We sell outdoor and travel gear online and want a foldable camera quadcopter for people who film their own trips. Parcels get dropped, and a return costs us more than a slightly better part would.

1. Take-off mass under 250 g with the battery in, the limit for the lighter flying rules in many countries.
2. Folds by hand, with nothing taken off, into a pouch of 160 x 100 x 65 mm inside.
3. 20 minutes of hover in still air on one charge.
4. Full power lifts at least 1.8 times its own weight, so that it can hold against wind.
5. 4K video. The pilot can turn the view from level to straight down. The horizon stays level while the craft leans up to 25° in any direction.
6. Standing on a level floor, ready to fly, the camera and whatever carries it never touch the floor, wherever the camera points.
7. Finds its own position outdoors, and holds still over the ground at low height.
8. A flat battery is changed by hand in seconds. It charges through USB-C, away from the craft. Video goes on a microSD card (15 x 11 x 1 mm), changed without opening anything.
9. The customer can replace one damaged rotor blade with one hand tool.
10. Dry weather, up to 35 °C. It may stand on the ground filming before take-off without overheating.
11. Survives a 1 m drop in its shipping box.
12. 20,000 a year. This is a mid-priced product: cost matters, but not at the price of returns.

# The design

## What 250 g and a small pouch leave

At 249 g the craft weighs 2.44 N, so each of four rotors lifts 0.61 N in hover and 1.22 N at twice the weight. Two 1,600 mAh cells in series store 1.6 x 7.4 = 11.8 Wh and weigh 63 g, a quarter of the craft. For 20 minutes, hover may take 35.5 W. That calls for large, slow rotors, which the pouch resists.

| Choice | Alternative, at the brief's limits | Why it loses |
|---|---|---|
| Two hinged blades a rotor, 123 mm across | One-piece propellers laid lengthwise | At 123 mm the folded craft is about 215 mm long. To fit 160 mm they shrink to about 50 mm, and ideal hover power grows about 2.5 times |
| Arms folded at two heights | All arms at one height, side by side | On each flank the outer arm has to pass outside the inner one's motor cup, and its own cup then makes the craft about 110 mm wide |
| Camera steadied in roll and pitch | Pitch only | The horizon tilts with the craft |
| | Yaw as well | Another motor like the pitch one adds 2.7 g, and 0.8 g is free |
| Cells in series, 7.4 V | Cells in parallel, 3.7 V | Doubles the current: 10 A in hover, about 30 A at most |

## Arms that pass each other

The rear arms fold first, low along the belly, with their eyes 16.8 mm above the soles of the feet. The front arms swing back above them, with their eyes at 38.7 mm. Folded, the craft measures about 145 x 91 x 57 mm, blades included.

Each eye has a brass bush (2.5 mm bore) pressed into it, which turns on a steel pin, and stands on a 12 mm PTFE washer. Inside the eye, a spring presses an acetal cam into grooves in the top cover. The spring has 0.8 mm wire, a 6.3 mm mean diameter and two active coils, so its rate is 8.1 N/mm; squeezed 2.8 mm it gives 23 N. That force does two jobs:

- **Holding the arm flat.** Thrust tips the eye about its far rim with 1.22 x 89 = 109 N mm, before the arm's own weight is taken off. The spring resists with 23 x 6 = 138 N mm.
- **Holding the arm open.** Each groove lies 5° beyond its stop, so the 40° cam keeps pushing: 23 x tan 40° x 3.8 = 73 N mm. Motor reaction is at most 12 N mm.

A head-on knock can swing a front arm back out of its groove. A push the other way lands on a rib in the lower shell.

The motor leads run through a 1.4 mm high chamber under the spring, on the side to which the arm folds, so folding slackens them. Three 0.7 mm FEP leads lie there; in the front arms a 0.6 mm aerial lead lies above them.

## Rotors

The blades are shaped for about 66 mm pitch. I estimate 5.5 mN m at 8,400 rpm in hover, so 11 mN m at twice the lift. The 1504 motor gives 9 mN m rated and 12 at peak, so full throttle is for bursts. Two 2 x 5 x 2 ball bearings carry each shaft. Every blade turns on its own shoulder screw with a 1.5 mm hexagon socket, and flies out by its own speed.

## Keeping the horizon

A yoke rolls on one direct motor and carries the camera between a second motor and an MR106 bearing. Yoke and camera come to about 15 g, so each millimetre out of balance costs 0.15 mN m in roll, against 3 rated. In pitch the 7 g camera costs 0.07, against 1. Stops lie at ±33° in roll, and at 33° above level and 118° below it in pitch.

The whole unit stands on four silicone dampers. I estimate that it swings at 60 Hz, under the rotors' 140 Hz; this needs a test.

## A pack that slides out of the tail

The frame's nose centres the pack before its contacts meet. A sprung latch in its lid hooks behind a catch under the roof, and a lip under its tail gives a fingertip a pull. The opening for a USB-C socket is in the pack's flank.

## Boards, heat and leads

The flight board lies under the battery, with most sockets facing a long belly hatch. The satellite module sits high under the roof and the ground-watching camera looks through the belly. The video encoder's 1.5 W leaves through a finned spreader in a belly window; slots behind the camera and at the tail let air through. The card stands 1.5 mm out of the floor of a dish in the left flank.

## What each piece is made of

At 20,000 craft a year, moulds pay for nearly every shaped piece. They ask for 1° of draft, 3° where mould halves meet along the pull, and rounded inside corners.

| Pieces | Material | Process |
|---|---|---|
| Shells, belly cover, arms, strips, battery case, latch | PC-ABS | Injection moulded, painted |
| Frame, camera housing, yoke, cheek caps, hanger, mount, light surrounds | PC-ABS | Injection moulded |
| Blades, two hands | PA6-GF30 | Injection moulded |
| Light and lamp lenses, button | PC | Injection moulded |
| Hinge cams | Acetal | Injection moulded |
| Dampers; feet | Silicone; rubber | Compression moulded |
| Hinge pins, blade screws | Steel C10C | Cold headed, threads rolled |
| Hinge bushes; idler pin | Brass; aluminium | Turned |
| Hinge springs | Spring steel | Coiled |
| Heat spreader | Aluminium 6063-T6 | Extruded, sawn, anodised |
| Cell pad | Foam | Die cut |
| Boards | FR4 | Etched |

Motors, cells, camera, video and satellite modules, bearings, washers, inserts and small screws are bought.

## Building and mending

1. Build the arms with motors, strips and hinges, and the camera unit, on the bench.
2. Fill the lower shell: video module, dampers and mount, flight board, frame, satellite module, camera unit, lights.
3. Set the arms on their washers and plug the front motors.
4. Close the top cover. Four hinge pins and two nose screws tie the shells together.
5. Plug the remaining leads through the hatch, then close it with six screws.
6. Fit the blades and slide in the pack.

With the top cover and the hatch off, the camera unit comes away after two screws and its plugs. Screws into motors, hinge pins and blade screws carry dry locking patches, because liquid threadlocker cracks PC-ABS.

## Check against the brief

1. **Mass:** 249.2 g by budget. That is without the changes below, and 0.8 g is all the margin: the larger spreader, its grille, the charging circuit with its socket, a height sensor, the microSD card and whatever the battery's header and socket weigh beyond their 1.8 g must together add less, or the rest must be saved elsewhere. The first craft must be weighed.
2. **Pouch:** met, 145 x 91 x 57 mm in 160 x 100 x 65. The rear arms must fold first.
3. **Hover time:** narrowly missed. 11.8 Wh at 36 W is 19.7 minutes to an empty pack, with no landing reserve. The cells must store more in the same 63 g, 12 Wh for the 20 minutes plus a landing reserve still to be set; high-voltage cells may do it, at a higher price. At 1,600 mAh and 3.8 V each they store only 12.2 Wh, so they must hold more charge too, and still give 15 A.
4. **Lift:** 2.0 times the weight by estimate; to be tested. Full throttle draws up to 15 A, and two 7 A contacts a pole would carry 14 A at best. The battery's contacts are therefore rated 10 A each, so that one may carry twice its neighbour's share, 10 A against 5. Header and socket have 1.8 g in the budget and may weigh more.
5. **View:** 4K by the bought module. Travel is met: 25° of lean needs 25° above level and 115° below, and the stops allow 33° and 118°. But at 25° of forward lean the nose's lip lies about 30° above the lens's axis and the right front blades about 42° beside it, so a 110° picture probably shows both. A narrower lens must be bought, as cropping a 4K picture leaves less than 4K.
6. **Floor clearance:** met, about 2.7 mm under the yoke's cheek at the roll stop.
7. **Position hold:** satellite module and downward camera fitted, but no height sensor, without which the camera can't tell speed from height. One must be added, then the hold tested.
8. **Battery, USB-C and card:** battery and card met, USB-C charging missed. The pack has an opening for a USB-C socket, but its charging circuit is still to be designed. It must cut off each cell at its own full voltage, or an overcharged one can catch fire. The latch should need 5 to 8 N, to be tested.
9. **Blade:** met, with one 1.5 mm key.
10. **Heat:** missed by estimate; to be tested. I estimate 18 K of rise in flight but 49 K in still air, which is 84 °C on a 35 °C day. Bare fins that hot burn a finger: the spreader must sit behind a plastic grille and grow, by an area still to be worked out with the grille in place, at a cost in grams. Its fins already end 0.3 mm short of the belly's face, so both must stand out below it, by less than the 5 mm pads.
11. **Drop:** to be tested. The shipping box isn't designed yet: to keep to 50 g its padding must give way by at least 1 m / 50 = 20 mm, and it must hold the camera unit, which would otherwise tug at its soft dampers. In the pack, the spot to watch is the upper cell's stop, two wings on a sill. At 50 g the 31.5 g cell pushes with 15 N. Wings 1.3 mm thick at the root would see about 50 MPa there, close to yield if the cell's tape gives no help. A cell that breaks loose can short and burn, so the wings and the sill they stand on are 2 mm thick there: 50 x (1.3 / 2)² = 21 MPa. That leaves about 0.5 mm before the battery board, which must stay bare on that side behind them, and a faint sink mark may show under the pack.
12. **Volume and cost:** the processes suit 20,000 a year; not costed. Parts, moulds and assembly must be priced before release.

The blade stays 0.8 mm thick almost to its trailing edge. It moulds reliably but costs a little hover power, which the better cells must cover too, once a hover test has measured it.

The model that follows has none of five changes yet: the larger spreader with its grille, the charging circuit with its socket, the better cells, the height sensor and the clear picture. All hold up its release: the first two prevent burns or fire, and the others owe the customer 20 minutes, a steady hover and a clean film.

design.py (build123d, millimetres) builds the pieces and their assembly, and ends with product, the parts list, where each made piece names the folder of its shop programs. Its other words: bodies: what moves as one, the first standing still; joins: how the copies of a body hold; joints: a tree, each at 0 in the pose drawn; after: joints that move first; holds_by: the pair that keeps a setting, or hand, or load; stops: copies that meet at the end of a range; followers: pushed along until they touch; springs: their two ends; cables: drawn only; order: each copy with the way it comes from, and how far; show: about six seconds of the product at work; comes_out: pulls right out; limbs: a latch, tab or flap that bends as part of its piece; yearly: how many are made in a year; spec: the ratings, loads, sizes and flows of such a product; drives: what moves each axis; tools: tool points with their payload; balances: it walks, flies, swims or balances. Part 1 of 3:

FILE: design.py
"""Folding camera quadcopter, 249 g, with a two-axis gimbal. The nose points to -y; +x is the craft's left."""

import math
from functools import cache

from build123d import *


# Mouldings in general
WALL = 1.2  # shells
THIN = 1.0  # arms, frame and gimbal
DRAFT = math.tan(math.radians(1))
SHUT_OFF = math.tan(math.radians(3))  # the lean of edges along which a mould's halves meet
COVE, RIB_COVE = 0.6, 0.3  # inside corners between walls, and at the roots of ribs
GAP = 0.1  # at seams
LEAD_IN = 0.3  # at the mouths of bores
FAR = 130  # beyond every piece

# Body: plans are (x, y, corner radius) of the left half, from tail to nose
TAIL, BELLY, CHIN, LIP = 58, 11.8, 37, 35.4
SEAM_EAR, SEAM_FLANK, SEAM_SHOULDER, SEAM_NOSE, SLIT = 25, 27, 45, 40.2, 0.5
SEAM = [(FAR, SEAM_EAR), (31.6, SEAM_EAR), (31.4, SEAM_FLANK), (-0.5, SEAM_FLANK, 3), (-11.5, SEAM_SHOULDER, 2)]  # (y, z) along the flank
NOSE_PLAN = [(30.8, -28, 5), (30.2, -63, 26), (15.6, -81.2, 12), (0, -82.6, 70)]
HEAD_PLAN = [(17.3, -10.6, 0), *NOSE_PLAN]  # the lower shell's shoulders
COVER_PLAN = [(20.8, TAIL, 0), (22, -16.6, 7), *NOSE_PLAN]
FINGER_BAY = [(6.5, 54.3, 2), (8.5, TAIL, 1.5)]  # lets a fingertip behind the lip under the battery
BELLY_PLAN = [*FINGER_BAY, (20.8, TAIL, 2), (21.9, -12, 0), (20.8, -27, 0), (20.8, -39.5, 4), (12, -39.5, 1.6), (12, -33, 2)]
BELLY_LEAN = [0, 0, 2.2, 1.3, 0.7, 0.7, 0, 0]  # how far each corner draws in from the seam to the belly
DECK_X = [0, 6.5, 13, 19.5, 26, 32.5]
DECK = {  # y: heights of the top surface at DECK_X
    72: [44.6, 44.6, 44.5, 44.0, 42.0, 38.8],
    60: [48.8, 48.8, 48.7, 48.2, 46.2, 43.0],
    48: [52.7, 52.7, 52.6, 52.0, 50.2, 47.2],
    36: [55.5, 55.5, 55.3, 54.4, 52.4, 49.4],
    24: [56.8, 56.8, 56.6, 55.3, 53.0, 50.0],
    12: [57.1, 57.1, 56.8, 55.3, 52.9, 49.8],
    0: [56.3, 56.5, 56.5, 55.0, 52.5, 49.5],
    -12: [55.1, 55.3, 55.7, 55.0, 52.9, 50.2],
    -24: [54.4, 54.4, 54.8, 55.5, 54.4, 52.0],
    -36: [54.1, 54.0, 54.4, 55.4, 54.3, 51.6],
    -48: [53.7, 53.6, 54.2, 55.0, 53.3, 50.2],
    -60: [52.8, 52.9, 53.6, 53.7, 51.5, 48.0],
    -72: [51.2, 51.4, 51.7, 50.6, 48.0, 44.6],
    -84: [47.9, 47.8, 47.4, 45.8, 43.2, 40.2],
}
SCOOP_FLOOR, SCOOP_RIM = 54.7, 57.7
SCOOP_LOW = [(0, 15), (7, 11.3), (11.8, 2.5), (14.6, -8), (16, -22), (15.5, -48)]  # (x, y) round its floor
SCOOP_HIGH = [(0, 23), (8.5, 19.5), (15, 9), (19.2, -5), (22.5, -22), (24, -48)]
TAIL_CUT = [(18.6, 65, 0), (16.2, 52.8, 2), (10.5, 51.7, 12)]  # where the roof makes room for the battery
EAR_PLAN = [(17, 59.7, 0), (31.7, 48.6, 2.5), (31.7, 38.4, 4.5), (17, 29.2, 0)]  # rear hinge brackets
EAR_ROOT, EAR_FLOOR, EAR_EDGE, EAR_SLOPE = 16, 16.3, 28, 19
EAR_SOLE = [(18.3, 58.4, 2.3), *EAR_PLAN[1:3], (18.3, 30, 2.3)]  # cored from below
DECK_ROUND, EAR_COVE = 0.6, 2
LIGHT_AT = (19.5, -74.8)  # middle of a nose light, which faces 45 degrees out
LIGHT_TOP = [(9.6, 46.6), (-5.8, 45.8), (-6.2, 43.2), (-8.4, 41.3)]  # (along the nose, z); its tip is blunt
LIGHT_FOOT = [(-8.4, SEAM_NOSE - 0.5), (-4, SEAM_NOSE - 0.5), (3, 39.9), (9.6, 42.6)]
LENS = [(8.4, 44.6, 0.3), (7.4, 43, 1), (3.2, 41.2, 4), (-5.9, 40.9, 0.5), (-5, 42.4, 0.6), (2, 43, 4), (6.8, 44.9, 1)]


class Arm:
    """Sizes of a left arm: u runs along it from the hinge, v across, and heights are those in the craft."""

    def __init__(self, **sizes):
        self.__dict__.update(sizes)

    def under(self, u):
        """Height of the sloping underside."""
        (u0, z0), (u1, z1) = self.keel[-2:]
        return z0 + (z1 - z0) * (u - u0) / (u1 - u0)

    def place(self, side):
        return Pos(side * self.hinge[0], self.hinge[1]) * Rot(0, 0, 90 - side * (90 - self.heading))

    def at(self, side, u, v, z):
        return (self.place(side) * Pos(u, side * v, z)).position


# rows: (u, v from, v to, top); keel: (u, z) of the underside; way: the sense in which the arm folds; blends: radii into the cup, on each side
FRONT = Arm(hinge=(23.5, -30), heading=-27, fold=116.6, way=1, eye=38.7, neck=44.6, motor=(82.6, -6.7), bell=48, middle=-4.5, screws=[27, 45, 63], blends=(2.5, 2.5),
            rows=[(0, -5.4, 0.5, 44.6), (9, -9.4, 0.5, 44.6), (14.2, -9.4, 0.5, 44.6), (16.8, -9.4, 0.5, 46.3), (78, -9.4, 0.5, 43.2)], keel=[(16.5, 38.7), (20, 36.3), (95, 32.9)])
REAR = Arm(hinge=(26, 42.5), heading=32, fold=122.4, way=-1, eye=16.8, neck=24.6, motor=(81.7, 4.2), bell=27, middle=1.5, screws=[27, 63], blends=(10, 2.5),
           rows=[(0, -2.7, 5.7, 24.6), (10.1, -2.7, 5.7, 24.6), (10.7, -2.7, 5.7, 27.1), (78, -2.7, 5.7, 21.3)], keel=[(15, 16.8), (20, 14.5), (95, 11.8)])
CUP_D, CUP_RIM, CUP_SEAT, CUP_RELIEF = 19.4, 7, 10, 21  # rim and motor seat lie this far under the bell's top
LEAD_SLOT = (4.6, 7.8, 5.2)  # in the motor's seat: from and to, inboard of its axis, and width; it passes the motor's plug, 4.2 x 1.4
NECK_BLEND = 11  # from a rear eye into its bar
LEG_AT, LEG_TOP, LEG_TIP, FOOT_H = (3, 1), (6.6, 7.2), (4.6, 4.8), 1.1  # from the motor's axis
STRIP_FROM, STRIP_T, STRIP_BOSS, STRIP_FLAT = 20.5, 1.1, 2.3, 8  # closing strips under the arms; a flat this far beyond the motor's axis sinks the gate
ROOT_WALL, ROOT_END, RIBS, RIB_LIFT = 2.4, 19, range(27, 64, 9), 4.3  # an arm is thick where it meets its stop, and ribbed against twisting
LEG_SCREWS, LEG_PAD_T, LEG_COUNTERBORE = (120, 240), 2, 3.9  # these two screws of a front motor also hold the leg; DIN 974
MOTOR_SCREWS = [(0,), (0,), (0, *LEG_SCREWS), (0, *LEG_SCREWS)]

# Hinges: a bush in the arm's eye runs on the pin, and its flange keeps spring and face cam in the arm
EYE_D, EYE_H, EYE_RING, EYE_PLAY, WASHER_BORE, WASHER_T = 12, 7.8, 9.6, 0.4, 6, 0.5
WIRE_ROOM, SPRING_SEAT, SLEEVE_D, SLEEVE_H, POCKET_D = 1.4, 2.3, 5.3, 5.7, 7.5
KEY_ANGLE, WIRE_WINDOW, WIRE_MOUTH = 90, (106, 172), (0.6, 4.55)  # from the arm, with its folding
CAM_T, CAM_GAP, CAM_LIFT, CAM_RAMP, CAM_REACH, GROOVE_DEEP = 1.1, 0.2, 0.55, 40, 3.8, 0.95
CAM_RECESS = 0.3  # under the bush's flange, so that the cam always rests in its groove
GROOVE_PAST = 5  # each groove lies this many degrees beyond its stop, so that the cam presses the arm home with 0.07 N m
INSERT_SUNK, INSERT_HOLE, FRONT_BOSS_CORE = 0.6, 3.5, 53  # the tall front bosses are cored up to the roof
SPRING = {"wire": 0.8, "outer": 7.1, "active_coils": 2, "free_length": 7.4, "fitted_length": round(EYE_H + EYE_PLAY - CAM_GAP - CAM_T - SPRING_SEAT, 2)}
BUSH_BORE, BUSH_SPIGOT, BUSH_KNURL, BUSH_GUIDE, BUSH_FLANGE, BUSH_PRESS, BUSH_GRIP, BUSH_PLAY = 2.5, 3.4, 3.5, 3.9, (5, 0.5), 0.04, 2.8, 0.15
NEST_D, NEST_H = 5.5, 1.2  # a ring on the shell centres washer and bush until the pin is in
PIN_D, PIN_HEAD, PIN_THREAD = BUSH_BORE - 0.04, (4.6, 1.2), (2, 2.6)
PIN_UNDERCUT = (1.5, 0.4)  # diameter, width: the insert's thread passes it, so that the shoulder seats
SOCKET, SOCKET_DEEP = 1.5, 0.9  # of hinge pins and blade screws
PIN_SHOULDER = WALL + WASHER_T + EYE_H + EYE_PLAY + INSERT_SUNK

# Rotors: 1504 outrunners with two folding blades each
BELL_D, BASE_D, BASE_T, STATOR_D, SHAFT_D, MOTOR_PCD = 17.6, 15, 2, 15, 2, 9
MOTOR_BEARINGS = [0.8, 5.6]  # heights of two 2 x 5 x 2 bearings
BLADE_PIVOT, BLADE_SEAT, BLADE_EYE, BLADE_PLAY = 5.5, 11, (6.4, 1.8), 0.2
BLADE_SEAT_D = 6  # under nearly all the eye, so that a blade at rest hangs clear of its arm
BLADE_SCREW_D, BLADE_SCREW_HEAD, BLADE_SCREW_THREAD, THREAD_RELIEF = 2.4, (4, 1), (1.6, 2.4), 0.4
BLADE_ROWS = [  # from the pivot: radius, chord, angle, thickness, sweep, rise; a 123 x 66 propeller
    (1.6, 4.4, 0, 1.5, 0, 0), (6.5, 7.5, 13, 1.4, -0.3, 0.6), (12.5, 11.4, 22, 1.3, -0.8, 1.5), (20, 13.4, 21, 1.2, -1, 1.7),
    (30, 12.8, 16.5, 1.1, -0.8, 1.7), (41, 10.6, 12.5, 1, -0.6, 1.7), (51, 7.8, 10.5, 0.9, -0.8, 1.7), (56, 4.6, 10, 0.9, -1.6, 1.7)]
BLADE_CAMBER, BLADE_SWING = 0.045, (-134, 144)  # a blade swings until it meets its neighbour
AEROFOIL = [(0.03, 0.5), (0.12, 0.86), (0.3, 1), (0.55, 0.86), (0.78, 0.52), (1, 0)]  # shares of the chord behind the round nose, and of the thickness
BLADE_TAIL, BLADE_HEEL, TAIL_BEVEL = 0.3, 0.8, 0.8  # the section keeps the resin's least wall up to a short bevel, which ends in the trailing edge
ROTORS = {"front left": (FRONT, 1, -1, 135), "front right": (FRONT, -1, 1, 70), "rear left": (REAR, 1, 1, -15), "rear right": (REAR, -1, -1, 150)}  # arm, side, sense, blade angle

# Gimbal, about the point where its axes cross
GIMBAL = (0, -65, 19.8)
CHEEK_R, CHEEK_IN, CHEEK_FLOOR, CHEEK_OUT = 8, 11.6, 12.8, 17.6
YOKE_H, YOKE_FRONT, YOKE_SEAT, YOKE_CORNER, YOKE_BACK = 13, 13.5, 15.5, 15.7, 20.5
CAMERA_W, CAMERA_H, CAMERA_FACE, LENS_AT, LENS_D = 22.6, 13, 10, (-5, -0.2), 7.4
CAMERA_SCREWS, FACE_GATE = [(5.6, 3), (5.6, -3)], (1.7, 0)  # behind the face plate
ROLL_MOTOR, ROLL_PCD, PITCH_MOTOR, PITCH_PCD = (13, 9), 7, (12, 4.4), 6  # diameter, length; screws' circle
ROLL_STOP, PITCH_STOPS = 33, (-33, 118)  # 3 degrees beyond the working range
ROLL_LUG, STOP_RIB = (2, 7, 9), (5.3, 7.3, 10.5)  # width, from radius, to radius; from radius, to radius, inner face
WAFER_HEAD, WAFER_HOLE, DRIVER_HOLE = (3, 0.5), 1.5, 4  # of the M1.4 screws that hold the motors
IDLER_D, IDLER_BORE, IDLER_COLLAR, IDLER_BEARING, SLEEVE_BORE = 6, 4.8, 7, (10, 2.5), 4  # bearing MR106; the camera's plugs pass the bore endwise
GLUE = 0.04  # play in a glued seat
CAMERA_WALL, CAMERA_SCREW_SEAT, LENS_SEAT, SHAFT_END, SHAFT_FLAT = 10.2, 7.4, 5.2, 7.2, 0.6
DAMPERS, DAMPER_H, DAMPER_NECK, DAMPER_WAIST, DAMPER_BARB, DAMPER_TAIL = [(19, -46.5), (19, -59.5)], 4, 3.4, 1.8, 0.4, (1.4, 5)
MOUNT_Z = CHIN + WALL + DAMPER_H
MOUNT_Y = GIMBAL[1] + YOKE_SEAT + ROLL_MOTOR[1]  # the roll motor's seat
MOUNT_T, HANGER_W, HANGER_SCREW, HANGER_FLANGE, HANGER_TENON = 1.6, 17.2, (5.5, MOUNT_Y + 0.4), (MOUNT_Y - 1.4, MOUNT_Y + 3.9), (5, 1.2)

# Battery: slides in at the tail
PACK_PLAN = [(0, 62.8, 30), (12, 60.8, 9), (17.5, 54.2, 3), (17.5, -19, 2.5)]
PACK_FLOOR, PACK_SPLIT, PACK_ROOF, PACK_ROUND = 27.4, 33.2, 49, 1.8
PACK_BED, LID_WALL = PACK_FLOOR + WALL, 1.1
CROWN_GAP = 0.2  # the pack's crown carries the roof on, flush, behind this seam
LATCH_FOOT, LATCH_ROOT, LATCH_W, LATCH_T, LATCH_PINS = 28, 36, 18, 1.4, [(4.5, 31)]  # a leaf, welded into the lid from foot to root
TAB_PLAN, TAB_TOP, TAB_FLARE, TAB_GAP = [(6.3, 56.8, 0.5), (LATCH_W / 2, 52.1, 0.4)], 52.2, 0.1, 0.2  # the latch's tab stands out of the crown, in a close window
LATCH_CATCH, LATCH_BITE, LATCH_PRESS, PACK_PLAY = 50.4, 0.9, 6, 0.4
LATCH_Z = PACK_ROOF - LATCH_T
PULL_LIP, DIRECTOR = (12, 58.6, 2), (0.5, 0.35)  # width, front face, depth; width and height of the ridge that melts in welding
CELL, CELL_Y, CELL_PAD, PAD_Y, PAD_SQUEEZE = (30, 61, 8.5), -9, (24, 30, 3), 9, 0.3
BLADES_X, BLADES_Z, HEADER_Y, SOCKET_FUNNEL = [-4.5, -1.5, 1.5, 4.5], 31.3, -22.5, 0.4  # battery contacts

# Inside the body
FRAME_W, FRAME_TOP, SHELF_Z, SHELF_END = 37.6, 35, 45.4, -38
FLIGHT_BOARD, FLIGHT_Z, FLIGHT_T, FLIGHT_HOLES = (17, -27, 52.5), 21.2, 1.0, [(13.6, -13.5), (13.6, 48.5)]  # half width, front, rear
FLIGHT_PROP = (15.8, 13.4)
GIMBAL_BOARD, GIMBAL_BOARD_AT, GIMBAL_BOARD_HOLES = (31, 20), (0, -55.5, 45.8), [(12.5, -7)]
PACK_BOARD, PACK_BOARD_AT = (32, 18), (0, -12, 38.2)
LIGHT_BOARD, LIGHT_BOARD_AT = (12, 7), (0, 42.8, -5.6)
SMALL_BOARD_T = 0.8
VIDEO, VIDEO_AT, VIDEO_HOLES = (34, 26), (0, 4, 17), [(14.5, -10.5), (14.5, 10.5)]
VIDEO_AERIAL, VIDEO_SOCKET_H = (8.5, -11.3), 1.2  # its sockets face down, beside the encoder
SPREADER, SPREADER_Y, FINS, FIN_PITCH, FIN_H = (15.9, 20, 0.9), 5, 6, 3, 2.8  # takes the encoder's 1.5 W out through the belly: 18 K in flight, 49 K in still air
VENT_W, VENT_PITCH, INLETS, OUTLETS = 1.4, 3, (6, 16, 32), (4, 15, 23)  # number, foot, top: behind the gimbal and at the tail
CARD_SLOT, CARD_MOUTH, CARD_END, CARD_DISH = (12, 1.6, 18.7), 17.8, 5.5, (15, 8, 19)  # a microSD card, 15 x 11 x 1, stands 1.5 out of the dish's floor
FLOW_Y, LAMPS, BUTTON_Y, PADS, NOSE_PADS = 27, [(7.5, 40)], -14.5, [(10, 50)], [(6, -25.6)]
HATCH = [(16.2, 44.2, 2.8), (16.2, 18.4, 2.8), (11.1, 18.4, 1), (11.1, -16.8, 1), (16.2, -16.8, 2.8), (16.2, -30.4, 2.8)]  # over every socket under the flight board and the video module
HATCH_SCREWS = [(13.4, 21.2), (13.4, 41.4), (13.4, -27.6)]
HATCH_NOTCH = (31, 4, 0.5)  # y, width, depth: clears the cover's gate, and takes a blade to lift it
PAD, SWITCH, SWITCH_TRAVEL, BUTTON_TRAVEL = (8, 5), (3, 2.5, 1.6), 0.25, 0.6
LEG_AERIAL, LEG_AERIAL_Z, TAIL_AERIAL, TAIL_AERIAL_Y, AERIAL_T = (2.2, 20), 6, (22, 3.6), 50.2, 0.3
NOSE_SCREWS, NOSE_BOSS = [(5, -77)], 43
SATELLITE_AT = (0, -29.3, SHELF_Z + THIN)
PLUGS = {"front motor": (12.6, -23), "rear motor": (8.8, 31), "gimbal": (11.5, -21.1), "lights": (-12.1, -21.1), "satellite": (7.5, -13), "video": (0, 20.5), "downward camera": (0, 40), "aerial": (8, 49.6)}  # on the flight board
GIMBAL_PLUG, GYRO_PLUG, FLEX_PLUGS, FLEX_PLUG_Y = (12.1, -1.6), (11.9, 6.2), (-7.6, 3.5), 5.1  # on the gimbal board
PLUG_PITCH, PLUG_H, CELL_TABS, USB_UP = 1.2, 1.6, (6, 3.5), 0.5  # Pico-EZmate plugs; the last two on the battery board
PILOT = {1.4: 1.1, 1.7: 1.35}  # for thread-forming screws


def both(half):
    """A closed plan from its left half."""
    return half + [(-x, *rest) for x, *rest in reversed(half) if x]


def outline(corners, inset=0.0, plane=Plane.XY):
    """A closed outline through corners (a, b, radius), drawn in by inset."""
    points = [Vector(c[0], c[1]) for c in corners]
    sense = math.copysign(1, sum(a.cross(b).Z for a, b in zip(points, points[1:] + points[:1])))
    runs = []
    for k, corner in enumerate(corners):
        a, b = (points[k] - points[k - 1]).normalized(), (points[(k + 1) % len(points)] - points[k]).normalized()
        turn = math.atan2(a.cross(b).Z, a.dot(b))
        at = points[k] + Vector(0, 0, sense).cross(a + b) * (inset / (1 + a.dot(b)))
        if len(corner) < 3 or not corner[2]:
            runs.append([at])
            continue
        radius = max(corner[2] - inset * math.copysign(1, turn * sense), 0.2)
        reach = radius * math.tan(abs(turn) / 2)
        runs.append([at - a * reach, at + (b - a).normalized() * (radius / math.cos(turn / 2) - radius), at + b * reach])
    edges = []
    for run, after in zip(runs, runs[1:] + runs[:1]):
        edges += [Edge.make_three_point_arc(*run)] if len(run) > 1 else []
        edges.append(Edge.make_line(run[-1], after[0]))
    return Wire(edges).moved(plane.location)


def prism(corners, *levels, plane=Plane.XY):
    """A solid through an outline at levels (height, inset)."""
    return Solid.make_loft([outline(corners, inset, plane.offset(z)) for z, inset in levels], ruled=True)


def slab(corners, z0, z1, inset=0.0, plane=Plane.XY):
    """A straight extrusion of an outline."""
    return Solid.extrude(Face(outline(corners, inset, plane.offset(z0))), plane.z_dir * (z1 - z0))


def taper(corners, z0, z1, inset=0.0, plane=Plane.XY):
    """An extrusion that narrows by the draft from z0 to z1."""
    return prism(corners, (z0, inset), (z1, inset + abs(z1 - z0) * DRAFT), plane=plane)


def eased(solid, radius, end, axis=Axis.Z):
    """The solid with the rim of its first (end 0) or last (-1) face along axis rounded."""
    return solid.fillet(radius, solid.faces().sort_by(axis)[end].edges())


def oblong(a0, a1, b0, b1, radius=0.0):
    return [(a0, b0, radius), (a1, b0, radius), (a1, b1, radius), (a0, b1, radius)]


def block(x0, x1, y0, y1, z0, z1):
    return slab(oblong(x0, x1, y0, y1), z0, z1)


def rod(at, d, z0, z1, plane=Plane.XY):
    return Solid.make_cylinder(d / 2, abs(z1 - z0), Plane(plane.from_local_coords((*at, min(z0, z1))), plane.x_dir, plane.z_dir))


def post(at, d, z0, z1, plane=Plane.XY):
    """A boss or core pin from its root at z0 to its tip at z1, d across there."""
    base = Plane(plane.from_local_coords((*at, z0)), plane.x_dir, plane.z_dir * math.copysign(1, z1 - z0))
    return Solid.make_cone(d / 2 + abs(z1 - z0) * DRAFT * 0.7, d / 2, abs(z1 - z0), base)


def pilot(at, screw, mouth, depth, plane=Plane.XY):
    """The cored hole for a thread-forming screw, from its mouth at that height; depth has a sign."""
    return post(at, PILOT[screw] - 0.06, mouth, mouth + depth, plane)


def lead_in(at, d, mouth, way, plane=Plane.XY):
    """The chamfer of a bore whose mouth lies at that height and which runs up (way 1) or down (-1) from it."""
    return Solid.make_cone(d / 2 + LEAD_IN + 0.1, d / 2 - 0.1, LEAD_IN + 0.2, Plane(plane.from_local_coords((*at, mouth - way * 0.1)), plane.x_dir, plane.z_dir * way))


def polar(radius, angle, about=(0, 0)):
    return about[0] + radius * math.cos(math.radians(angle)), about[1] + radius * math.sin(math.radians(angle))


def pair(shape):
    return [shape, shape.mirror(Plane.YZ)]


def sides(*places):
    return [(s * x, y) for x, y in places for s in (1, -1)]


ALONG_Y = Plane((0, 0, 0), (1, 0, 0), (0, -1, 0))  # sketches in (x, z), extruded toward the nose
LIGHT = Plane((*LIGHT_AT, 0), (1, 1, 0), (1, -1, 0))  # sketches in (along the nose, z), extruded outward
LIGHT_FLOOR = Plane((*LIGHT_AT, 0), (1, 1, 0), (0, 0, 1))  # sketches in (along the nose, inward)


# ---------------------------------------------------------------- the skin


@cache
def under_deck(drop=0.0):
    """All that lies under the sculpted top surface."""
    sections = []
    for y, heights in DECK.items():
        top = [Vector(x, y, z - drop) for x, z in both(list(zip(DECK_X, heights))[::-1])]
        feet = [top[-1], Vector(top[-1].X, y, 0), Vector(top[0].X, y, 0), top[0]]
        sections.append(Wire([Edge.make_spline(top, parameters=list(range(len(top)))), *(Edge.make_line(a, b) for a, b in zip(feet, feet[1:]))]))
    return Solid.make_loft(sections)


def scoop(drop=0.0):
    """The U-shaped hollow in the roof, which runs out toward the nose."""
    wires = []
    for half, z in ((SCOOP_LOW, SCOOP_FLOOR), (SCOOP_HIGH, SCOOP_RIM)):
        points = [Vector(x, y, z - drop) for x, y in both(half[::-1])]
        wires.append(Wire([Edge.make_spline(points, parameters=list(range(len(points)))), Edge.make_line(points[-1], points[0])]))
    return Solid.make_loft(wires, ruled=True)


def ear_hump(inset=0.0):
    """The upper half of a rear hinge bracket, bevelled and sloping up to the flank."""
    tip = EAR_PLAN[1][0]
    lid = Plane((0, 0, EAR_EDGE + 0.5 - inset + tip * math.tan(math.radians(EAR_SLOPE))), (math.cos(math.radians(EAR_SLOPE)), 0, -math.sin(math.radians(EAR_SLOPE))), (math.sin(math.radians(EAR_SLOPE)), 0, math.cos(math.radians(EAR_SLOPE))))
    top = outline([(x / math.cos(math.radians(EAR_SLOPE)), y, r) for x, y, r in EAR_PLAN], inset + 1.1, lid)
    return Solid.make_loft([outline(EAR_PLAN, inset, Plane.XY.offset(SEAM_EAR - 1)), outline(EAR_PLAN, inset + 0.07, Plane.XY.offset(EAR_EDGE - inset)), top], ruled=True)


@cache
def cover_body(inset=0.0):
    """The top cover as one solid, or with an inset the room inside it, which is open at the tail."""
    plan = [(x, y + (2.2 * inset if y == TAIL else 0), r) for x, y, r in COVER_PLAN]
    lean = (SEAM_SHOULDER - SEAM_EAR) * DRAFT
    with BuildPart() as body:
        add(taper(both(plan), SEAM_EAR - 1, SCOOP_RIM + 2, inset - lean / 2))
        add(under_deck(inset), mode=Mode.INTERSECT)
        if inset in (0, WALL):
            fillet(body.faces().sort_by(Axis.Z)[-1].edges().filter_by_position(Axis.Y, -FAR, TAIL - 1), COVE if inset else DECK_ROUND)
        add(scoop(inset), mode=Mode.SUBTRACT)
        add([hump & block(-FAR, FAR, -FAR, TAIL - 0.9, 0, FAR) for hump in pair(ear_hump(inset))])
        if not inset:
            fillet(body.edges(Select.NEW).filter_by_position(Axis.Y, EAR_PLAN[-1][1], EAR_PLAN[1][1]).filter_by_position(Axis.Z, SEAM_EAR, EAR_EDGE + 6), EAR_COVE)
    return body.part


@cache
def hull_body(inset=0.0):
    """The lower shell as one solid, or with an inset the room inside it."""
    top = SEAM_SHOULDER + 1 + inset
    levels = [(top, 0, -(top - SEAM_FLANK) * DRAFT), (SEAM_FLANK, 0, 0), (BELLY + 1 + inset, 1, 0.25), (BELLY + inset, 1, 0.9)]
    belly = [outline(both([(x - lean * share, y, r) for (x, y, r), lean in zip(BELLY_PLAN, BELLY_LEAN)]), inset + more, Plane.XY.offset(z)) for z, share, more in levels]
    with BuildPart() as body:
        for tub, cove in ((Solid.make_loft(belly, ruled=True), RIB_COVE), (taper(both(HEAD_PLAN), top, CHIN + inset, inset + 0.1), COVE)):
            add(eased(tub, cove, 0) if inset == WALL else tub)
        plan = [(EAR_ROOT - 2 * inset, TAIL - 3.5, 0), (20, TAIL - 0.3, 0), *EAR_PLAN[1:3], (EAR_ROOT - 2 * inset, 28.6 - 1.25 * inset, 0)]
        add(pair(prism(plan, (SEAM_EAR + 1 + inset, inset), (BELLY + 1.2 + inset, inset + 0.22), (BELLY + 0.2 + inset, inset + 0.9))))
    return body.part


def under_seam(nose, lift=0.0):
    """All that lies under the seam between the shells, which is nose high at the front."""
    line = [*SEAM, (-72, SEAM_SHOULDER), (-72.2, nose), (-FAR, nose)] if nose != SEAM_SHOULDER else [*SEAM, (-FAR, nose)]
    return slab([(y, z + lift, *r) for y, z, *r in line] + [(-FAR, -FAR), (FAR, -FAR)], -FAR, FAR, plane=Plane.YZ)


def cover_notches():
    """Room for the nose lights in the top cover."""
    return pair(slab([*LIGHT_TOP, (LIGHT_TOP[-1][0], CHIN), (LIGHT_TOP[0][0], CHIN)], -4.5, 5, plane=LIGHT))


def hull_notches():
    """The arm pockets, the seats of the lights and the dip of the nose, all open upward."""
    top = SEAM_SHOULDER + 30
    shoulder = [[tuple(arm.at(1, u, v, 0))[:2] for u in span] for arm, v, span in ((FRONT, FRONT.rows[2][1] - 0.02, (40, 2)), (REAR, REAR.rows[0][2] + 0.02, (30, -1)))]  # stop the open arms
    front, rear = (prism([(x, y), (50, y), *edge], (floor, 0), (top, (floor - top) * SHUT_OFF)) for x, y, floor, edge in ((20.6, -17.2, CHIN + WALL, shoulder[0]), (22.3, 25, EAR_FLOOR, shoulder[1])))
    light = slab([*LIGHT_FOOT, (LIGHT_FOOT[-1][0], top), (LIGHT_FOOT[0][0], top)], -3.7, 5, plane=LIGHT)
    return [*pair(front), *pair(rear), *pair(light), slab(both([(9, -79.6), (9, -75), (14.8, -75), (14.8, -90)]), SEAM_NOSE, top)]


def bearing_of(arm, angle):
    """The direction, in a left arm's own plan, that lies angle on with its folding."""
    return arm.way * angle


def sector(about, r0, r1, a0, a1):
    steps = max(round(abs(a1 - a0) / 40), 1)
    angles = [a0 + (a1 - a0) * k / steps for k in range(steps + 1)]
    return [polar(r1 / math.cos(math.radians((a1 - a0) / steps / 2)), a, about) for a in angles] + [polar(r0, a, about) for a in angles[::-1]]


def ridge(length, apex, base):
    """The V of a hinge cam, along x, with its apex at z = apex."""
    half = (apex - base) / math.tan(math.radians(CAM_RAMP))
    return slab([(-half, base), (half, base), (0, apex)], -length / 2, length / 2, plane=Plane.YZ)


def hinge_boss(arm):
    """The top cover's boss over a left hinge."""
    return post(arm.hinge, POCKET_D + 0.3, arm.eye + 21, arm.eye + EYE_H + EYE_PLAY)


def hinge_seat(arm):
    """The insert's hole, room for the bush's flange, and the grooves for open and folded."""
    face = arm.eye + EYE_H + EYE_PLAY
    grooves = [Pos(*arm.hinge) * Rot(0, 0, arm.heading + bearing_of(arm, KEY_ANGLE) + arm.way * turn) * ridge(POCKET_D + 1.2, face + GROOVE_DEEP, face - 0.1)
               for turn in (-GROOVE_PAST, arm.fold + GROOVE_PAST)]
    return rod(arm.hinge, 3, face - 1, face + INSERT_SUNK + INSERT_HOLE).fuse(rod(arm.hinge, BUSH_FLANGE[0] + 0.3, face - 1, face + INSERT_SUNK), *grooves)


def make_top_cover():
    with BuildPart() as room:
        add(cover_body(WALL))
        add(pair(prism(oblong(10.4, 11.5, -17, 46, 0.5), (PACK_ROOF + PACK_PLAY, 0), (SCOOP_RIM, -0.09))), mode=Mode.SUBTRACT)  # ribs over the battery
        fillet(room.edges(Select.NEW), RIB_COVE)
        add([boss for arm in (FRONT, REAR) for boss in pair(hinge_boss(arm))], mode=Mode.SUBTRACT)
        add(pair(FRONT.place(1) * taper(oblong(3, 12, -0.7, 0.7), SCOOP_RIM, FRONT.eye + EYE_H + 1.5)), mode=Mode.SUBTRACT)  # tie the front bosses to the flanks
        add([post(at, 3.8, SCOOP_RIM, NOSE_BOSS) for at in sides(*NOSE_SCREWS)], mode=Mode.SUBTRACT)
        add(pair(taper(oblong(-2.5, 2.5, -LIGHT_BOARD_AT[2] - 1.1, -LIGHT_BOARD_AT[2] + 0.3), SCOOP_RIM, LIGHT_BOARD_AT[1] + LIGHT_BOARD[1] / 2 + 0.05, plane=LIGHT_FLOOR)), mode=Mode.SUBTRACT)  # hold the light boards down
        add(taper(oblong(-LATCH_W / 2, LATCH_W / 2, LATCH_CATCH - 0.15, TAIL - 2), SCOOP_RIM, PACK_ROOF + PACK_PLAY), mode=Mode.SUBTRACT)  # catch for the battery's latch
    with BuildPart() as cover:
        add(cover_body())
        add(room.part, mode=Mode.SUBTRACT)
        add(under_seam(SEAM_NOSE + SLIT), mode=Mode.SUBTRACT)
        add([*cover_notches(), tail_cut(), behind_tail()], mode=Mode.SUBTRACT)
        add([seat for arm in (FRONT, REAR) for seat in pair(hinge_seat(arm))], mode=Mode.SUBTRACT)
        add([post(at, 2.7, FRONT.eye + EYE_H + INSERT_HOLE, FRONT_BOSS_CORE) for at in sides(FRONT.hinge)], mode=Mode.SUBTRACT)
        add([pilot(at, 1.7, NOSE_BOSS, 5.4) for at in sides(*NOSE_SCREWS)], mode=Mode.SUBTRACT)
    return cover.part


def tail_cut():
    """The roof's notch for the battery's crown."""
    return prism(both(TAIL_CUT), *((z, (TAB_TOP - 1 - z) * SHUT_OFF * 1.2) for z in (PACK_ROOF - 2, SCOOP_RIM + 12)))


def behind_tail():
    """All that lies behind the cover's tail, which leans forward."""
    return slab([*((TAIL - (z - SEAM_EAR) * SHUT_OFF, z) for z in (0, FAR)), (FAR, FAR), (FAR, 0)], -FAR, FAR, plane=Plane.YZ)


def hull_posts():
    """Bosses, seats and tabs that stand in the lower shell"""
    floor, (x, y, z) = BELLY + 0.5, VIDEO_AT
    posts = [post(at, 3.8, floor, FLIGHT_Z) for at in sides(*FLIGHT_HOLES)]
    posts += [post((x + a, y + b), 3.2, floor, z) for a, b in sides(*VIDEO_HOLES)]
    posts += pair(taper(oblong(EAR_SOLE[0][0] + 0.3, 40, EAR_SOLE[-1][1] - 0.5, FAR), floor, EAR_FLOOR))
    tail, root = FRONT.at(1, -EYE_D / 2, 0, 0), FRONT.hinge[0] - 2
    posts += pair(taper(oblong(tail.X - 0.6, root, tail.Y - 1, tail.Y + 1), floor, CHIN + WALL, 0.02))  # thrust tips a front eye onto this rib
    posts += [taper(oblong(CARD_MOUTH + 0.1, 30, *(VIDEO_AT[1] + s * (CARD_DISH[0] / 2 + 1.4) for s in (-1, 1))), floor, CARD_SLOT[2] + CARD_DISH[1] / 2 + WALL)]  # behind the card's dish
    posts += [post(at, 5.8, CHIN, NOSE_BOSS) for at in sides(*NOSE_SCREWS)]
    posts += [taper(oblong(x - 1.6, x + 1.6, y - 4.6, y), CHIN, SEAM_NOSE - 0.2) for x, y in sides(*NOSE_SCREWS)]
    for x, y in sides(*HATCH_SCREWS):
        posts += [post((x, y), 2 * (HATCH[0][2] + WALL), floor, BELLY + STRIP_BOSS + WALL), post((x, y), 3.2, floor, BELLY + 7)]
    return posts


def hinge_nests():
    """Rings on the floors of the arm pockets"""
    return [rod(at, NEST_D, arm.eye - WASHER_T - 0.3, arm.eye + NEST_H) - [rod(at, BUSH_SPIGOT + 0.2, arm.eye - WASHER_T, FAR), lead_in(at, BUSH_SPIGOT - 0.1, arm.eye + NEST_H, -1)]
            for arm in (FRONT, REAR) for at in sides(arm.hinge)]


def hull_holes():
    """Openings in the belly and under the nose"""
    holes = [pilot(at, 1.7, FLIGHT_Z, -5.5) for at in sides(*FLIGHT_HOLES)]
    holes += [pilot((VIDEO_AT[0] + a, VIDEO_AT[1] + b), 1.4, VIDEO_AT[2], -3.9) for a, b in sides(*VIDEO_HOLES)]
    holes += [rod(at, PIN_D + 0.1, arm.eye - 3, arm.eye) for arm in (FRONT, REAR) for at in sides(arm.hinge)]
    holes += [rod(at, 1.9, CHIN, NOSE_BOSS) for at in sides(*NOSE_SCREWS)]
    holes += [hole for at in sides(*DAMPERS) for hole in (rod(at, DAMPER_NECK, CHIN - 1, CHIN + 2), lead_in(at, DAMPER_NECK, CHIN + WALL, -1))]
    holes += [pilot(at, 1.4, BELLY + STRIP_BOSS, 5) for at in sides(*HATCH_SCREWS)]
    return holes + [slab(both([(11.4, -33.6, 1.5), (11.4, -42, 1.5), (14.6, -45, 1.5), (14.6, -68.5, 4)]), CHIN - 1, CHIN + 2)]


def hull_counterbores():
    """Room for the belly cover and the heads of the rear hinge pins and nose screws, and the pins' lead-ins"""
    heads = pair(eased(taper(EAR_SOLE, BELLY - 1, EAR_FLOOR - WALL, 1.7), RIB_COVE, -1)) + [post(at, 3.6, CHIN - 1, NOSE_BOSS - WALL) for at in sides(*NOSE_SCREWS)]
    (y, width, depth), edge = HATCH_NOTCH, HATCH[0][0]
    hatch = [slab(plan, BELLY - 1, BELLY + STRIP_BOSS) for plan in (both(HATCH), oblong(edge - 1, edge + depth, y - width / 2, y + width / 2, 0.4))]
    return heads + hatch + [lead_in(at, PIN_D + 0.1, arm.eye - WASHER_T - WALL, 1) for arm in (FRONT, REAR) for at in sides(arm.hinge)]


def card_slot():
    """In a dish for the fingertip"""
    (width, height, z), (dish_w, dish_h, floor), y = CARD_SLOT, CARD_DISH, VIDEO_AT[1]
    slot = slab(oblong(y - width / 2, y + width / 2, z - height / 2, z + height / 2, 0.5), VIDEO[0] / 2, floor + 1, plane=Plane.YZ)
    return slot + prism(oblong(y - dish_w / 2, y + dish_w / 2, z - dish_h / 2, z + dish_h / 2, 3), (floor, 0.3), (floor + 2.5, -0.7), (FAR, -3), plane=Plane.YZ)


def vents(row, y0, y1):
    """Upright slots through a cross wall"""
    number, foot, top = row
    places = [VENT_PITCH * (k - (number - 1) / 2) for k in range(number)]
    return [slab(oblong(x - VENT_W / 2, x + VENT_W / 2, foot, top, 0.6), -y0, -y1, plane=ALONG_Y) for x in places]


def inlets():
    return vents(INLETS, BELLY_PLAN[-1][1] - 1, BELLY_PLAN[-1][1] + 2)


def outlets():
    return vents(OUTLETS, FINGER_BAY[0][1] + 1, FINGER_BAY[0][1] - 2)


def hull_uprights():
    """Tabs that locate the top cover, and slotted posts for the light boards"""
    tabs = [prism(oblong(19.05, 20.15, y - 2.5, y + 2.5), (BELLY + 4.5, -0.12), (SEAM_FLANK + 2, 0)) & hull_body(WALL / 2) for y in (3, 15)]
    (_, z, w), (width, height) = LIGHT_BOARD_AT, LIGHT_BOARD
    posts = [taper(oblong(s * (width / 2 - 1), s * (width / 2 + 1.1), -w - 2, -w + 1.2), CHIN + 0.5, z, plane=LIGHT_FLOOR)
             - slab(oblong(-width / 2 - 0.1, width / 2 + 0.1, -w - SMALL_BOARD_T - 0.1, -w + 0.1), z - height / 2, z + 1, plane=LIGHT_FLOOR) for s in (1, -1)]
    return [copy for upright in tabs + posts for copy in pair(upright)]


def stop_buttresses():
    """Ribs along the edges that stop the open arms"""
    front, rear = FRONT.rows[2][1] - 0.02, REAR.rows[0][2] + 0.02
    ribs = [FRONT.place(1) * prism(oblong(5.5, 15, front - 2.2, front - 0.1), (CHIN + 0.5, -0.1), (FRONT.neck, 0.02)),
            REAR.place(1) * prism(oblong(1.5, 9, rear + 0.1, rear + 2.2), (BELLY + 0.9, -0.1), (REAR.neck, 0.06)) - post(REAR.hinge, EYE_D + 0.6, SEAM_FLANK, EAR_FLOOR)]
    return [copy for rib in ribs for copy in pair(rib & hull_body(WALL / 2))]


def make_lower_shell():
    with BuildPart() as room:
        add(hull_body(WALL))
        add(hull_posts(), mode=Mode.SUBTRACT)
        add(stop_buttresses(), mode=Mode.SUBTRACT)
    with BuildPart() as chin:
        add(slab(both(HEAD_PLAN), LIP, CHIN + 0.3, 0.35))
        add(slab(both(HEAD_PLAN), LIP, CHIN + 0.3, 1.6), mode=Mode.SUBTRACT)
        add(slab([(-11.2, LIP), (11.2, LIP), (12.8, CHIN + 0.3), (-12.8, CHIN + 0.3)], 70, 90, plane=ALONG_Y), mode=Mode.INTERSECT)
    with BuildPart() as shell:
        add(hull_body())
        add(room.part, mode=Mode.SUBTRACT)
        add(under_seam(SEAM_SHOULDER), mode=Mode.INTERSECT)
        add(hull_notches(), mode=Mode.SUBTRACT)
        add([chin.part, *hull_uprights(), *hinge_nests()])
        add(hull_holes(), mode=Mode.SUBTRACT)
        add([*hull_counterbores(), card_slot(), *inlets(), *outlets()], mode=Mode.SUBTRACT)
    return shell.part


def hatch_counterbores():
    return [rod(at, 3, BELLY - 1, BELLY + STRIP_BOSS - THIN) for at in sides(*HATCH_SCREWS)]


def make_belly_cover():
    """Carries the downward camera, the lamp lenses, the button and the nose pads, and frames the heat spreader's fins"""
    floor, (_, (_, rear, _), (waist, *_), (_, front, _), *_) = BELLY + 0.5, HATCH
    with BuildPart() as cover:
        add(slab(both(HATCH), BELLY, BELLY + WALL, 0.2))
        add([post((0, FLOW_Y), 8.2, floor, BELLY + 4), post((0, BUTTON_Y), 9, floor, BELLY + 2.5), *(rod(at, 5, floor, BELLY + STRIP_BOSS) for at in sides(*HATCH_SCREWS))])
        add(pair(block(waist - 0.6 - WALL, waist - 0.6, front - 5, rear - 1.5, floor, BELLY + 2.7)))
        add([rod((0, FLOW_Y), 4.4, BELLY - 1, BELLY + 2), *(rod(at, d, BELLY - 1, BELLY + 3) for d, places in ((5, LAMPS), (1.6, HATCH_SCREWS)) for at in sides(*places))], mode=Mode.SUBTRACT)
        add([rod((0, BUTTON_Y), 7, BELLY - 1, BELLY + 3), Pos(0, SPREADER_Y) * slab(centred(SPREADER, 0.4), BELLY - 1, BELLY + 2, -0.4)], mode=Mode.SUBTRACT)
        add([rod((0, FLOW_Y), 6.1, BELLY + WALL, BELLY + 4), *hatch_counterbores()], mode=Mode.SUBTRACT)
    return cover.part


def nose_solid(inset):
    """The nose drawn in by inset, in the coordinates of the left light."""
    return slab(both(HEAD_PLAN), 0, 2 * SEAM_SHOULDER, inset).moved(LIGHT.location.inverse())


def mirrored(shape, plane=Plane.YZ):
    with BuildPart() as other:
        add(mirror(shape, plane, mode=Mode.PRIVATE))
    return other.part


@cache
def make_left_light_surround():
    with BuildPart() as surround:
        add(slab(LIGHT_TOP + LIGHT_FOOT, -6, 5, 0.05) & nose_solid(0.15))
        add(slab([(-8.4, 38.7, 1), (8.4, 38.7, 1), (8.4, 47.4, 1), (-8.4, 46.6, 1)], -6, 5) & nose_solid(1.55))  # flange behind the shells
        add(nose_solid(2.75), mode=Mode.SUBTRACT)
        add(slab(LENS, -6, 5), mode=Mode.SUBTRACT)
    return surround.part


def make_right_light_surround():
    return mirrored(make_left_light_surround())


@cache
def make_left_light_lens():
    with BuildPart() as lens:
        add(slab(LENS, -6, 5, 0.04) & nose_solid(0.2))
        add(slab([(-5.2, 40.1, 0.6), (5, 40.1, 0.6), (5, 45, 0.6), (-5.2, 43.6, 0.6)], -6, 5) & nose_solid(2.75))  # flange
        add(nose_solid(3.85), mode=Mode.SUBTRACT)
    return lens.part


def make_right_light_lens():
    return mirrored(make_left_light_lens())


# ---------------------------------------------------------------- arms and hinges


def arm_bar(arm, inset=0.0):
    """The bar of a left arm, reaching below its underside; with an inset, the channel in it."""
    low, sections = arm.keel[-1][1] - 2, []
    for k, (u, v0, v1, top) in enumerate(arm.rows):
        if inset and k == 0:
            share = (EYE_D / 2 - 0.2) / arm.rows[1][0]
            u, v0, v1, top = (a + (b - a) * share for a, b in zip(arm.rows[0], arm.rows[1]))
        elif inset and k < len(arm.rows) - 1 and arm.neck in (top, arm.rows[k - 1][3]) and arm.rows[k + 1][3] != top:
            u += inset
        top, edge = top - inset, 0.45
        half = [(inset - (arm.eye - low) * DRAFT, low), (inset + (top - edge - arm.eye) * DRAFT, top - edge), (inset + (top - arm.eye) * DRAFT + edge, top)]
        sections.append(outline([(v1 - a, z) for a, z in half] + [(v0 + a, z) for a, z in half[::-1]], 0, Plane.YZ.offset(u)))
    return Solid.make_loft(sections, ruled=True)


def under_keel(arm, lift=0.0):
    """All that lies under an arm."""
    line = [(-FAR, arm.eye), *arm.keel[:-1], (FAR, arm.under(FAR))]
    return slab([(u, z + lift) for u, z in line] + [(FAR, -FAR), (-FAR, -FAR)], -FAR, FAR, plane=ALONG_Y)


def motor_holes(arm):
    return [polar(MOTOR_PCD / 2, a, arm.motor) for a in (0, 120, 240)]

def arm_holes(arm):
    """Holes through the eye and the motor's seat"""
    (u, v), seat, grip = arm.motor, arm.bell - CUP_SEAT, arm.eye + WIRE_ROOM + BUSH_GRIP
    holes = [rod((0, 0), BUSH_KNURL - BUSH_PRESS, arm.eye, grip), post((0, 0), BUSH_KNURL - BUSH_PRESS, arm.eye + EYE_H, grip)]
    holes += [rod(arm.motor, 4, seat - 2, seat + 1), *(rod(at, 1.8, seat - 2, seat + 1) for at in motor_holes(arm))]
    near, far, width = LEAD_SLOT
    return holes + [slab(oblong(u - far, u - near, v - width / 2, v + width / 2, 0.7), seat - 2, seat + 1)]


def blended(arm, centre, d, reach, radii, z0, z1):
    """A round boss, d across at its top, with a radius into each side of the bar, which leaves it toward u = reach."""
    (u, _), (_, v0, v1, _), flare = centre, arm.rows[2], (z1 - z0) * DRAFT * 0.7
    with BuildPart() as boss:
        with BuildSketch(Plane.XY.offset(z0)) as plan:
            with Locations(centre):
                Circle(d / 2 + flare)
            with Locations(((u + reach) / 2, (v0 + v1) / 2)):
                Rectangle(abs(reach - u), v1 - v0 + 2 * (flare - (z1 - arm.eye) * DRAFT - 0.02))
            corners = plan.vertices().filter_by(lambda corner: abs(corner.X - reach) > 1 and (corner.X - u) * (reach - u) > 0).sort_by(Axis.Y)
            for corner, radius in zip(corners, radii):
                fillet(plan.vertices().sort_by_distance(corner)[0], radius)
        extrude(amount=z1 - z0, taper=0.7)
    return boss.part


def arm_root(arm):
    """The thick walls round the leads' tunnel"""
    (_, at_eye, _, _), (bend, v0, v1, _), (step, *_) = arm.rows[:3]
    low, eye, end = arm.keel[-1][1] - 3, EYE_D / 2, ROOT_END + 1
    mouth = at_eye + (v0 - at_eye) * eye / bend + ROOT_WALL, max(-arm.way * v for v in WIRE_MOUTH)
    plan = [(0, mouth[0]), (eye + 0.6, mouth[0]), (11, v0 + ROOT_WALL), (end, v0 + ROOT_WALL), (end, v1 - ROOT_WALL), (11, v1 - ROOT_WALL), (eye + 0.6, mouth[1]), (0, mouth[1])]
    tunnel = prism(plan, (low, -0.1), (arm.neck - ROOT_WALL, 0.05)) + prism(oblong(step + ROOT_WALL, end, v0 + ROOT_WALL, v1 - ROOT_WALL), (low, -0.05), (arm.bell + 3, 0.2))
    return taper(oblong(0, ROOT_END, -20, 20), arm.bell + 3, low, -0.3) - tunnel


def arm_ribs(arm):
    """A zigzag across the channel, above the leads"""
    half = (arm.rows[2][2] - arm.rows[2][1]) / 2
    slant = math.degrees(math.atan2(2 * half, RIBS.step))
    bar = oblong(-RIBS.step / 2 - 2.2, RIBS.step / 2 + 2.2, -THIN / 2, THIN / 2)
    return [Pos(u, arm.middle) * Rot(0, 0, slant * (-1) ** k) * prism(bar, (arm.under(u) + RIB_LIFT, 0.04), (arm.bell + 3, -0.08)) for k, u in enumerate(RIBS)]


@cache
def arm_channel(arm):
    """The hollow under a left arm and its cup"""
    seat = arm.bell - CUP_SEAT
    with BuildPart() as channel:
        add(arm_bar(arm, THIN))
        add(arm_ribs(arm), mode=Mode.SUBTRACT)
        fillet(channel.edges(Select.NEW), RIB_COVE)
        add(post(arm.motor, CUP_RELIEF + 2 * THIN, arm.bell, seat - WALL), mode=Mode.SUBTRACT)
        add(eased(post(arm.motor, CUP_D - 2 * THIN, arm.keel[-1][1] - 2, seat - WALL), COVE, -1))
        add(arm_root(arm), mode=Mode.SUBTRACT)
        add([post((u, arm.middle), 3, arm.bell + 3, arm.under(u) + STRIP_BOSS) for u in arm.screws], mode=Mode.SUBTRACT)
        add([pilot((u, arm.middle), 1.4, arm.under(u) + STRIP_BOSS, 4.7) for u in arm.screws])
    return channel.part


@cache
def wire_way(arm):
    """Takes the leads round the pin on the side to which the arm folds, so that folding slackens them, and out between two round edges"""
    low, high, rim = arm.eye - 1, arm.eye + WIRE_ROOM, (EYE_D - THIN) / 2
    ends = [bearing_of(arm, a) for a in WIRE_WINDOW]
    with BuildPart() as way:
        add(slab(sector((0, 0), 4, EYE_D / 2 + 1, *ends), low, high))
        add([rod(polar(rim, a), THIN + 0.1, low, high) for a in ends], mode=Mode.SUBTRACT)
        add([rod((0, 0), EYE_D - 2 * THIN, low, high), block(1, EYE_D / 2 + 0.2, *(-arm.way * v for v in WIRE_MOUTH), low, high)])
    return way.part


@cache
def left_arm(arm):
    low, seat, rim, eye = arm.keel[-1][1] - 2, arm.bell - CUP_SEAT, arm.bell - CUP_RIM, arm.eye
    with BuildPart() as pocket:  # for spring and cam, with the cam's keyways
        add(post((0, 0), POCKET_D - 0.1, eye + EYE_H + 1, eye + SPRING_SEAT))
        keyway = both([(1.05, eye + EYE_H - 2.2), (1.05, eye + EYE_H - LEAD_IN), (1.05 + 2 * LEAD_IN, eye + EYE_H + LEAD_IN)])
        add(Rot(0, 0, bearing_of(arm, KEY_ANGLE)) * slab(keyway, -EYE_RING / 2 - 0.1, EYE_RING / 2 + 0.1, plane=Plane.YZ))
        add(post((0, 0), SLEEVE_D, eye + SPRING_SEAT, eye + SLEEVE_H), mode=Mode.SUBTRACT)
    with BuildPart() as part:
        add(arm_bar(arm))
        add(post((0, 0), EYE_D - 0.2, eye - 1, arm.neck) if arm is FRONT else blended(arm, (0, 0), EYE_D - 0.2, arm.rows[2][0] + 1, [NECK_BLEND], eye - 1, arm.neck))
        add(blended(arm, arm.motor, CUP_D, arm.motor[0] - CUP_D + 2, arm.blends, low, rim))
        if eye + EYE_H > arm.neck + 0.1:
            add(rod((0, 0), EYE_RING, arm.neck, eye + EYE_H))
        add([post(arm.motor, CUP_RELIEF, arm.bell, rim), eased(post(arm.motor, CUP_D - 2 * THIN, arm.bell, seat), COVE, 0)], mode=Mode.SUBTRACT)
        add([arm_channel(arm), wire_way(arm), pocket.part, under_keel(arm)], mode=Mode.SUBTRACT)
        add(arm_holes(arm), mode=Mode.SUBTRACT)
    return part.part


def leg(inset=0.0, past=0.0):
    """The tapered leg under a front motor; with an inset, its hollow."""
    u, v = (a + b for a, b in zip(FRONT.motor, LEG_AT))
    top, sections = FRONT.under(u), []
    for z in (top + 0.6 + past, FOOT_H - past):
        length, width = (tip + (root - tip) * (z - FOOT_H) / (top - FOOT_H) for root, tip in zip(LEG_TOP, LEG_TIP))
        sections.append(outline(oblong(u - length / 2, u + length / 2, v - width / 2, v + width / 2, 1.4), inset, Plane.XY.offset(z)))
    return Solid.make_loft(sections, ruled=True)


def leg_wall(side):
    """The outer wall of a leg's hollow, where its aerial lies: x runs up it and z points inward"""
    u, v = (a + b for a, b in zip(FRONT.motor, LEG_AT))
    slope = (LEG_TOP[0] - LEG_TIP[0]) / 2 / (FRONT.under(u) - FOOT_H)
    return Plane(FRONT.place(side) * Plane((u + LEG_TIP[0] / 2 - THIN + slope * (LEG_AERIAL_Z - FOOT_H), side * v, LEG_AERIAL_Z), (slope, 0, 1), (-1, 0, slope)).location)


def strip_counterbores(arm):
    heads = [rod(polar(MOTOR_PCD / 2, a, arm.motor), LEG_COUNTERBORE, 0, arm.bell - CUP_SEAT - WALL - LEG_PAD_T) for a in LEG_SCREWS if arm is FRONT]
    return [rod((u, arm.middle), 3, arm.under(u) - 1, arm.under(u) + STRIP_BOSS - THIN) for u in arm.screws] + heads


def leg_pad():
    """Fills a front cup under the motor's seat, with ways for the leads and room for the third screw's head"""
    (u, v), top = FRONT.motor, FRONT.bell - CUP_SEAT - WALL
    across = (v + FRONT.middle) / 2
    with BuildPart() as pad:
        add(post(FRONT.motor, CUP_D - 2 * (THIN + COVE), FRONT.under(u) - 1, top))
        add(taper(oblong(0, u + STRIP_FLAT, -FAR, FAR), FRONT.under(u) - 1, top, 0.1), mode=Mode.INTERSECT)
        add(under_keel(FRONT, 0.5), mode=Mode.SUBTRACT)
        add([block(u - 10, u - 5, across - 1.6, across + 1.6, FRONT.under(u - 8) + STRIP_T, top), block(u - 6, u + 2, v - 0.1, v + 1.1, top - 1.4, top)], mode=Mode.SUBTRACT)
        add([rod(motor_holes(FRONT)[0], 3.6, top - 1.6, top), *(rod(polar(MOTOR_PCD / 2, a, FRONT.motor), 1.8, 0, top) for a in LEG_SCREWS)], mode=Mode.SUBTRACT)
    return pad.part


@cache
def left_strip(arm):
    """The front ones carry the legs, on a thick pad. Closes the arm's channel from below"""
    end = arm.motor[0] + STRIP_FLAT
    with BuildPart() as strip:
        add(arm_bar(arm, THIN + GAP))
        add(post(arm.motor, CUP_D - 2 * (THIN + GAP), arm.keel[-1][1] - 2, arm.bell - CUP_SEAT - WALL))
        add(slab([(u, arm.under(u) + lift) for u, lift in ((STRIP_FROM, 0), (end, 0), (end, STRIP_T), (STRIP_FROM, STRIP_T))], -20, 20, plane=ALONG_Y), mode=Mode.INTERSECT)
        add([rod((u, arm.middle), 4.9, arm.under(u) + 0.5, arm.under(u) + STRIP_BOSS) for u in arm.screws])
        if arm is FRONT:
            add([leg(), leg_pad()])
            add(leg(THIN, 3), mode=Mode.SUBTRACT)
        else:
            add([rod(polar(7, a, arm.motor), 1.6, arm.under(arm.motor[0]) + 0.5, arm.bell - CUP_SEAT - WALL) for a in (60, -60)])  # bear on the motor's seat
        add(strip_counterbores(arm), mode=Mode.SUBTRACT)
        add([rod((u, arm.middle), 1.6, arm.under(u), arm.under(u) + STRIP_BOSS) for u in arm.screws], mode=Mode.SUBTRACT)
    return strip.part


def make_front_left_arm():
    return left_arm(FRONT)


def make_front_right_arm():
    return mirrored(left_arm(FRONT), Plane.XZ)


def make_rear_left_arm():
    return left_arm(REAR)


def make_rear_right_arm():
    return mirrored(left_arm(REAR), Plane.XZ)


def make_left_leg_strip():
    return left_strip(FRONT)


def make_right_leg_strip():
    return mirrored(left_strip(FRONT), Plane.XZ)


def make_rear_left_strip():
    return left_strip(REAR)


def make_rear_right_strip():
    return mirrored(left_strip(REAR), Plane.XZ)


def make_foot():
    with BuildPart() as foot:
        with BuildSketch():
            RectangleRounded(LEG_TIP[0] - 0.2, LEG_TIP[1] - 0.2, 1.3)
        extrude(amount=FOOT_H)
        fillet(foot.edges().group_by(Axis.Z)[0], 0.5)
        with BuildSketch(Plane.XY.offset(FOOT_H)):
            RectangleRounded(LEG_TIP[0] - 2 * THIN, LEG_TIP[1] - 2 * THIN, 0.4)  # stem in the leg
        extrude(amount=2.8)
        chamfer(foot.edges().group_by(Axis.Z)[-1], 0.3)
    return foot.part


def make_hinge_cam():
    unseated = CAM_REACH * math.sin(math.radians(GROOVE_PAST)) * math.tan(math.radians(CAM_RAMP))
    with BuildPart() as cam:
        with BuildSketch():
            Circle(POCKET_D / 2 - 0.15)
            Rectangle(EYE_RING - 0.4, 1.9)
        extrude(amount=CAM_T + CAM_GAP + CAM_LIFT)
        add(block(-5, 5, -5, 5, CAM_T, 3) - ridge(2 * CAM_REACH, CAM_T + CAM_GAP + GROOVE_DEEP - unseated, CAM_T), mode=Mode.SUBTRACT)
        add([rod((0, 0), BUSH_GUIDE + 0.2, 0, 3), rod((0, 0), BUSH_FLANGE[0] + 0.4, CAM_T - CAM_RECESS, 3)], mode=Mode.SUBTRACT)
    return cam.part


def bush_profile():
    """(radius, z) from the spigot to the flange; z = 0 is the eye's foot."""
    spigot, knurl, guide, flange = (d / 2 for d in (BUSH_SPIGOT, BUSH_KNURL, BUSH_GUIDE, BUSH_FLANGE[0]))
    foot, top = 0.2 - WASHER_T, EYE_H + EYE_PLAY + INSERT_SUNK - BUSH_PLAY
    return [(spigot - 0.2, foot), (spigot, foot + 0.2), (spigot, WIRE_ROOM), (knurl, WIRE_ROOM + 0.4), (knurl, SLEEVE_H), (guide, SLEEVE_H), (guide, top - BUSH_FLANGE[1]), (flange, top - BUSH_FLANGE[1]), (flange, top)]


def bored(profile, bore):
    """A turned piece from its outside."""
    with BuildPart() as piece:
        with BuildSketch(Plane.XZ):
            Polygon(*profile, (bore / 2, profile[-1][1]), (bore / 2, profile[0][1]), align=None)
        revolve(axis=Axis.Z)
    return piece.part


def make_hinge_bush():
    """Pressed through cam and spring into the eye, where its knurl holds; the bore is reamed"""
    return bored(bush_profile(), BUSH_BORE)


def tube(outer, inner, length):
    with BuildPart() as ring:
        with BuildSketch():
            Circle(outer / 2)
            Circle(inner / 2, mode=Mode.SUBTRACT)
        extrude(amount=length)
    return ring.part


def make_hinge_spring():
    return tube(SPRING["outer"], SPRING["outer"] - 2 * SPRING["wire"], SPRING["fitted_length"])


def shoulder_screw(head, d, length, thread):
    """Head on z = 0, shank toward -z, with a 1.5 mm hexagon socket."""
    with BuildPart() as screw:
        with BuildSketch(Plane.XZ):
            Polygon(*shoulder_profile(head, d, length, thread), align=None)
        revolve(axis=Axis.Z)
        with BuildSketch(Plane.XY.offset(head[1])):
            RegularPolygon(SOCKET / 2, 6, major_radius=False)
        extrude(amount=-SOCKET_DEEP, mode=Mode.SUBTRACT)
    return screw.part


def shoulder_profile(head, d, length, thread):
    (head_d, head_h), (thread_d, thread_l) = head, thread
    return [(0, -length - thread_l), (thread_d / 2 - 0.2, -length - thread_l), (thread_d / 2, -length - thread_l + 0.2), (thread_d / 2, -length), (d / 2, -length), (d / 2, 0),
            (head_d / 2, 0), (head_d / 2, head_h - 0.3), (head_d / 2 - 0.3, head_h), (0, head_h)]


def make_hinge_pin():
    with BuildPart() as pin:
        add(shoulder_screw(PIN_HEAD, PIN_D, PIN_SHOULDER, PIN_THREAD))
        with BuildSketch(Plane.XY.offset(-PIN_SHOULDER)):
            Circle(PIN_D / 2)
            Circle(PIN_UNDERCUT[0] / 2, mode=Mode.SUBTRACT)
        extrude(amount=-PIN_UNDERCUT[1], mode=Mode.SUBTRACT)
    return pin.part
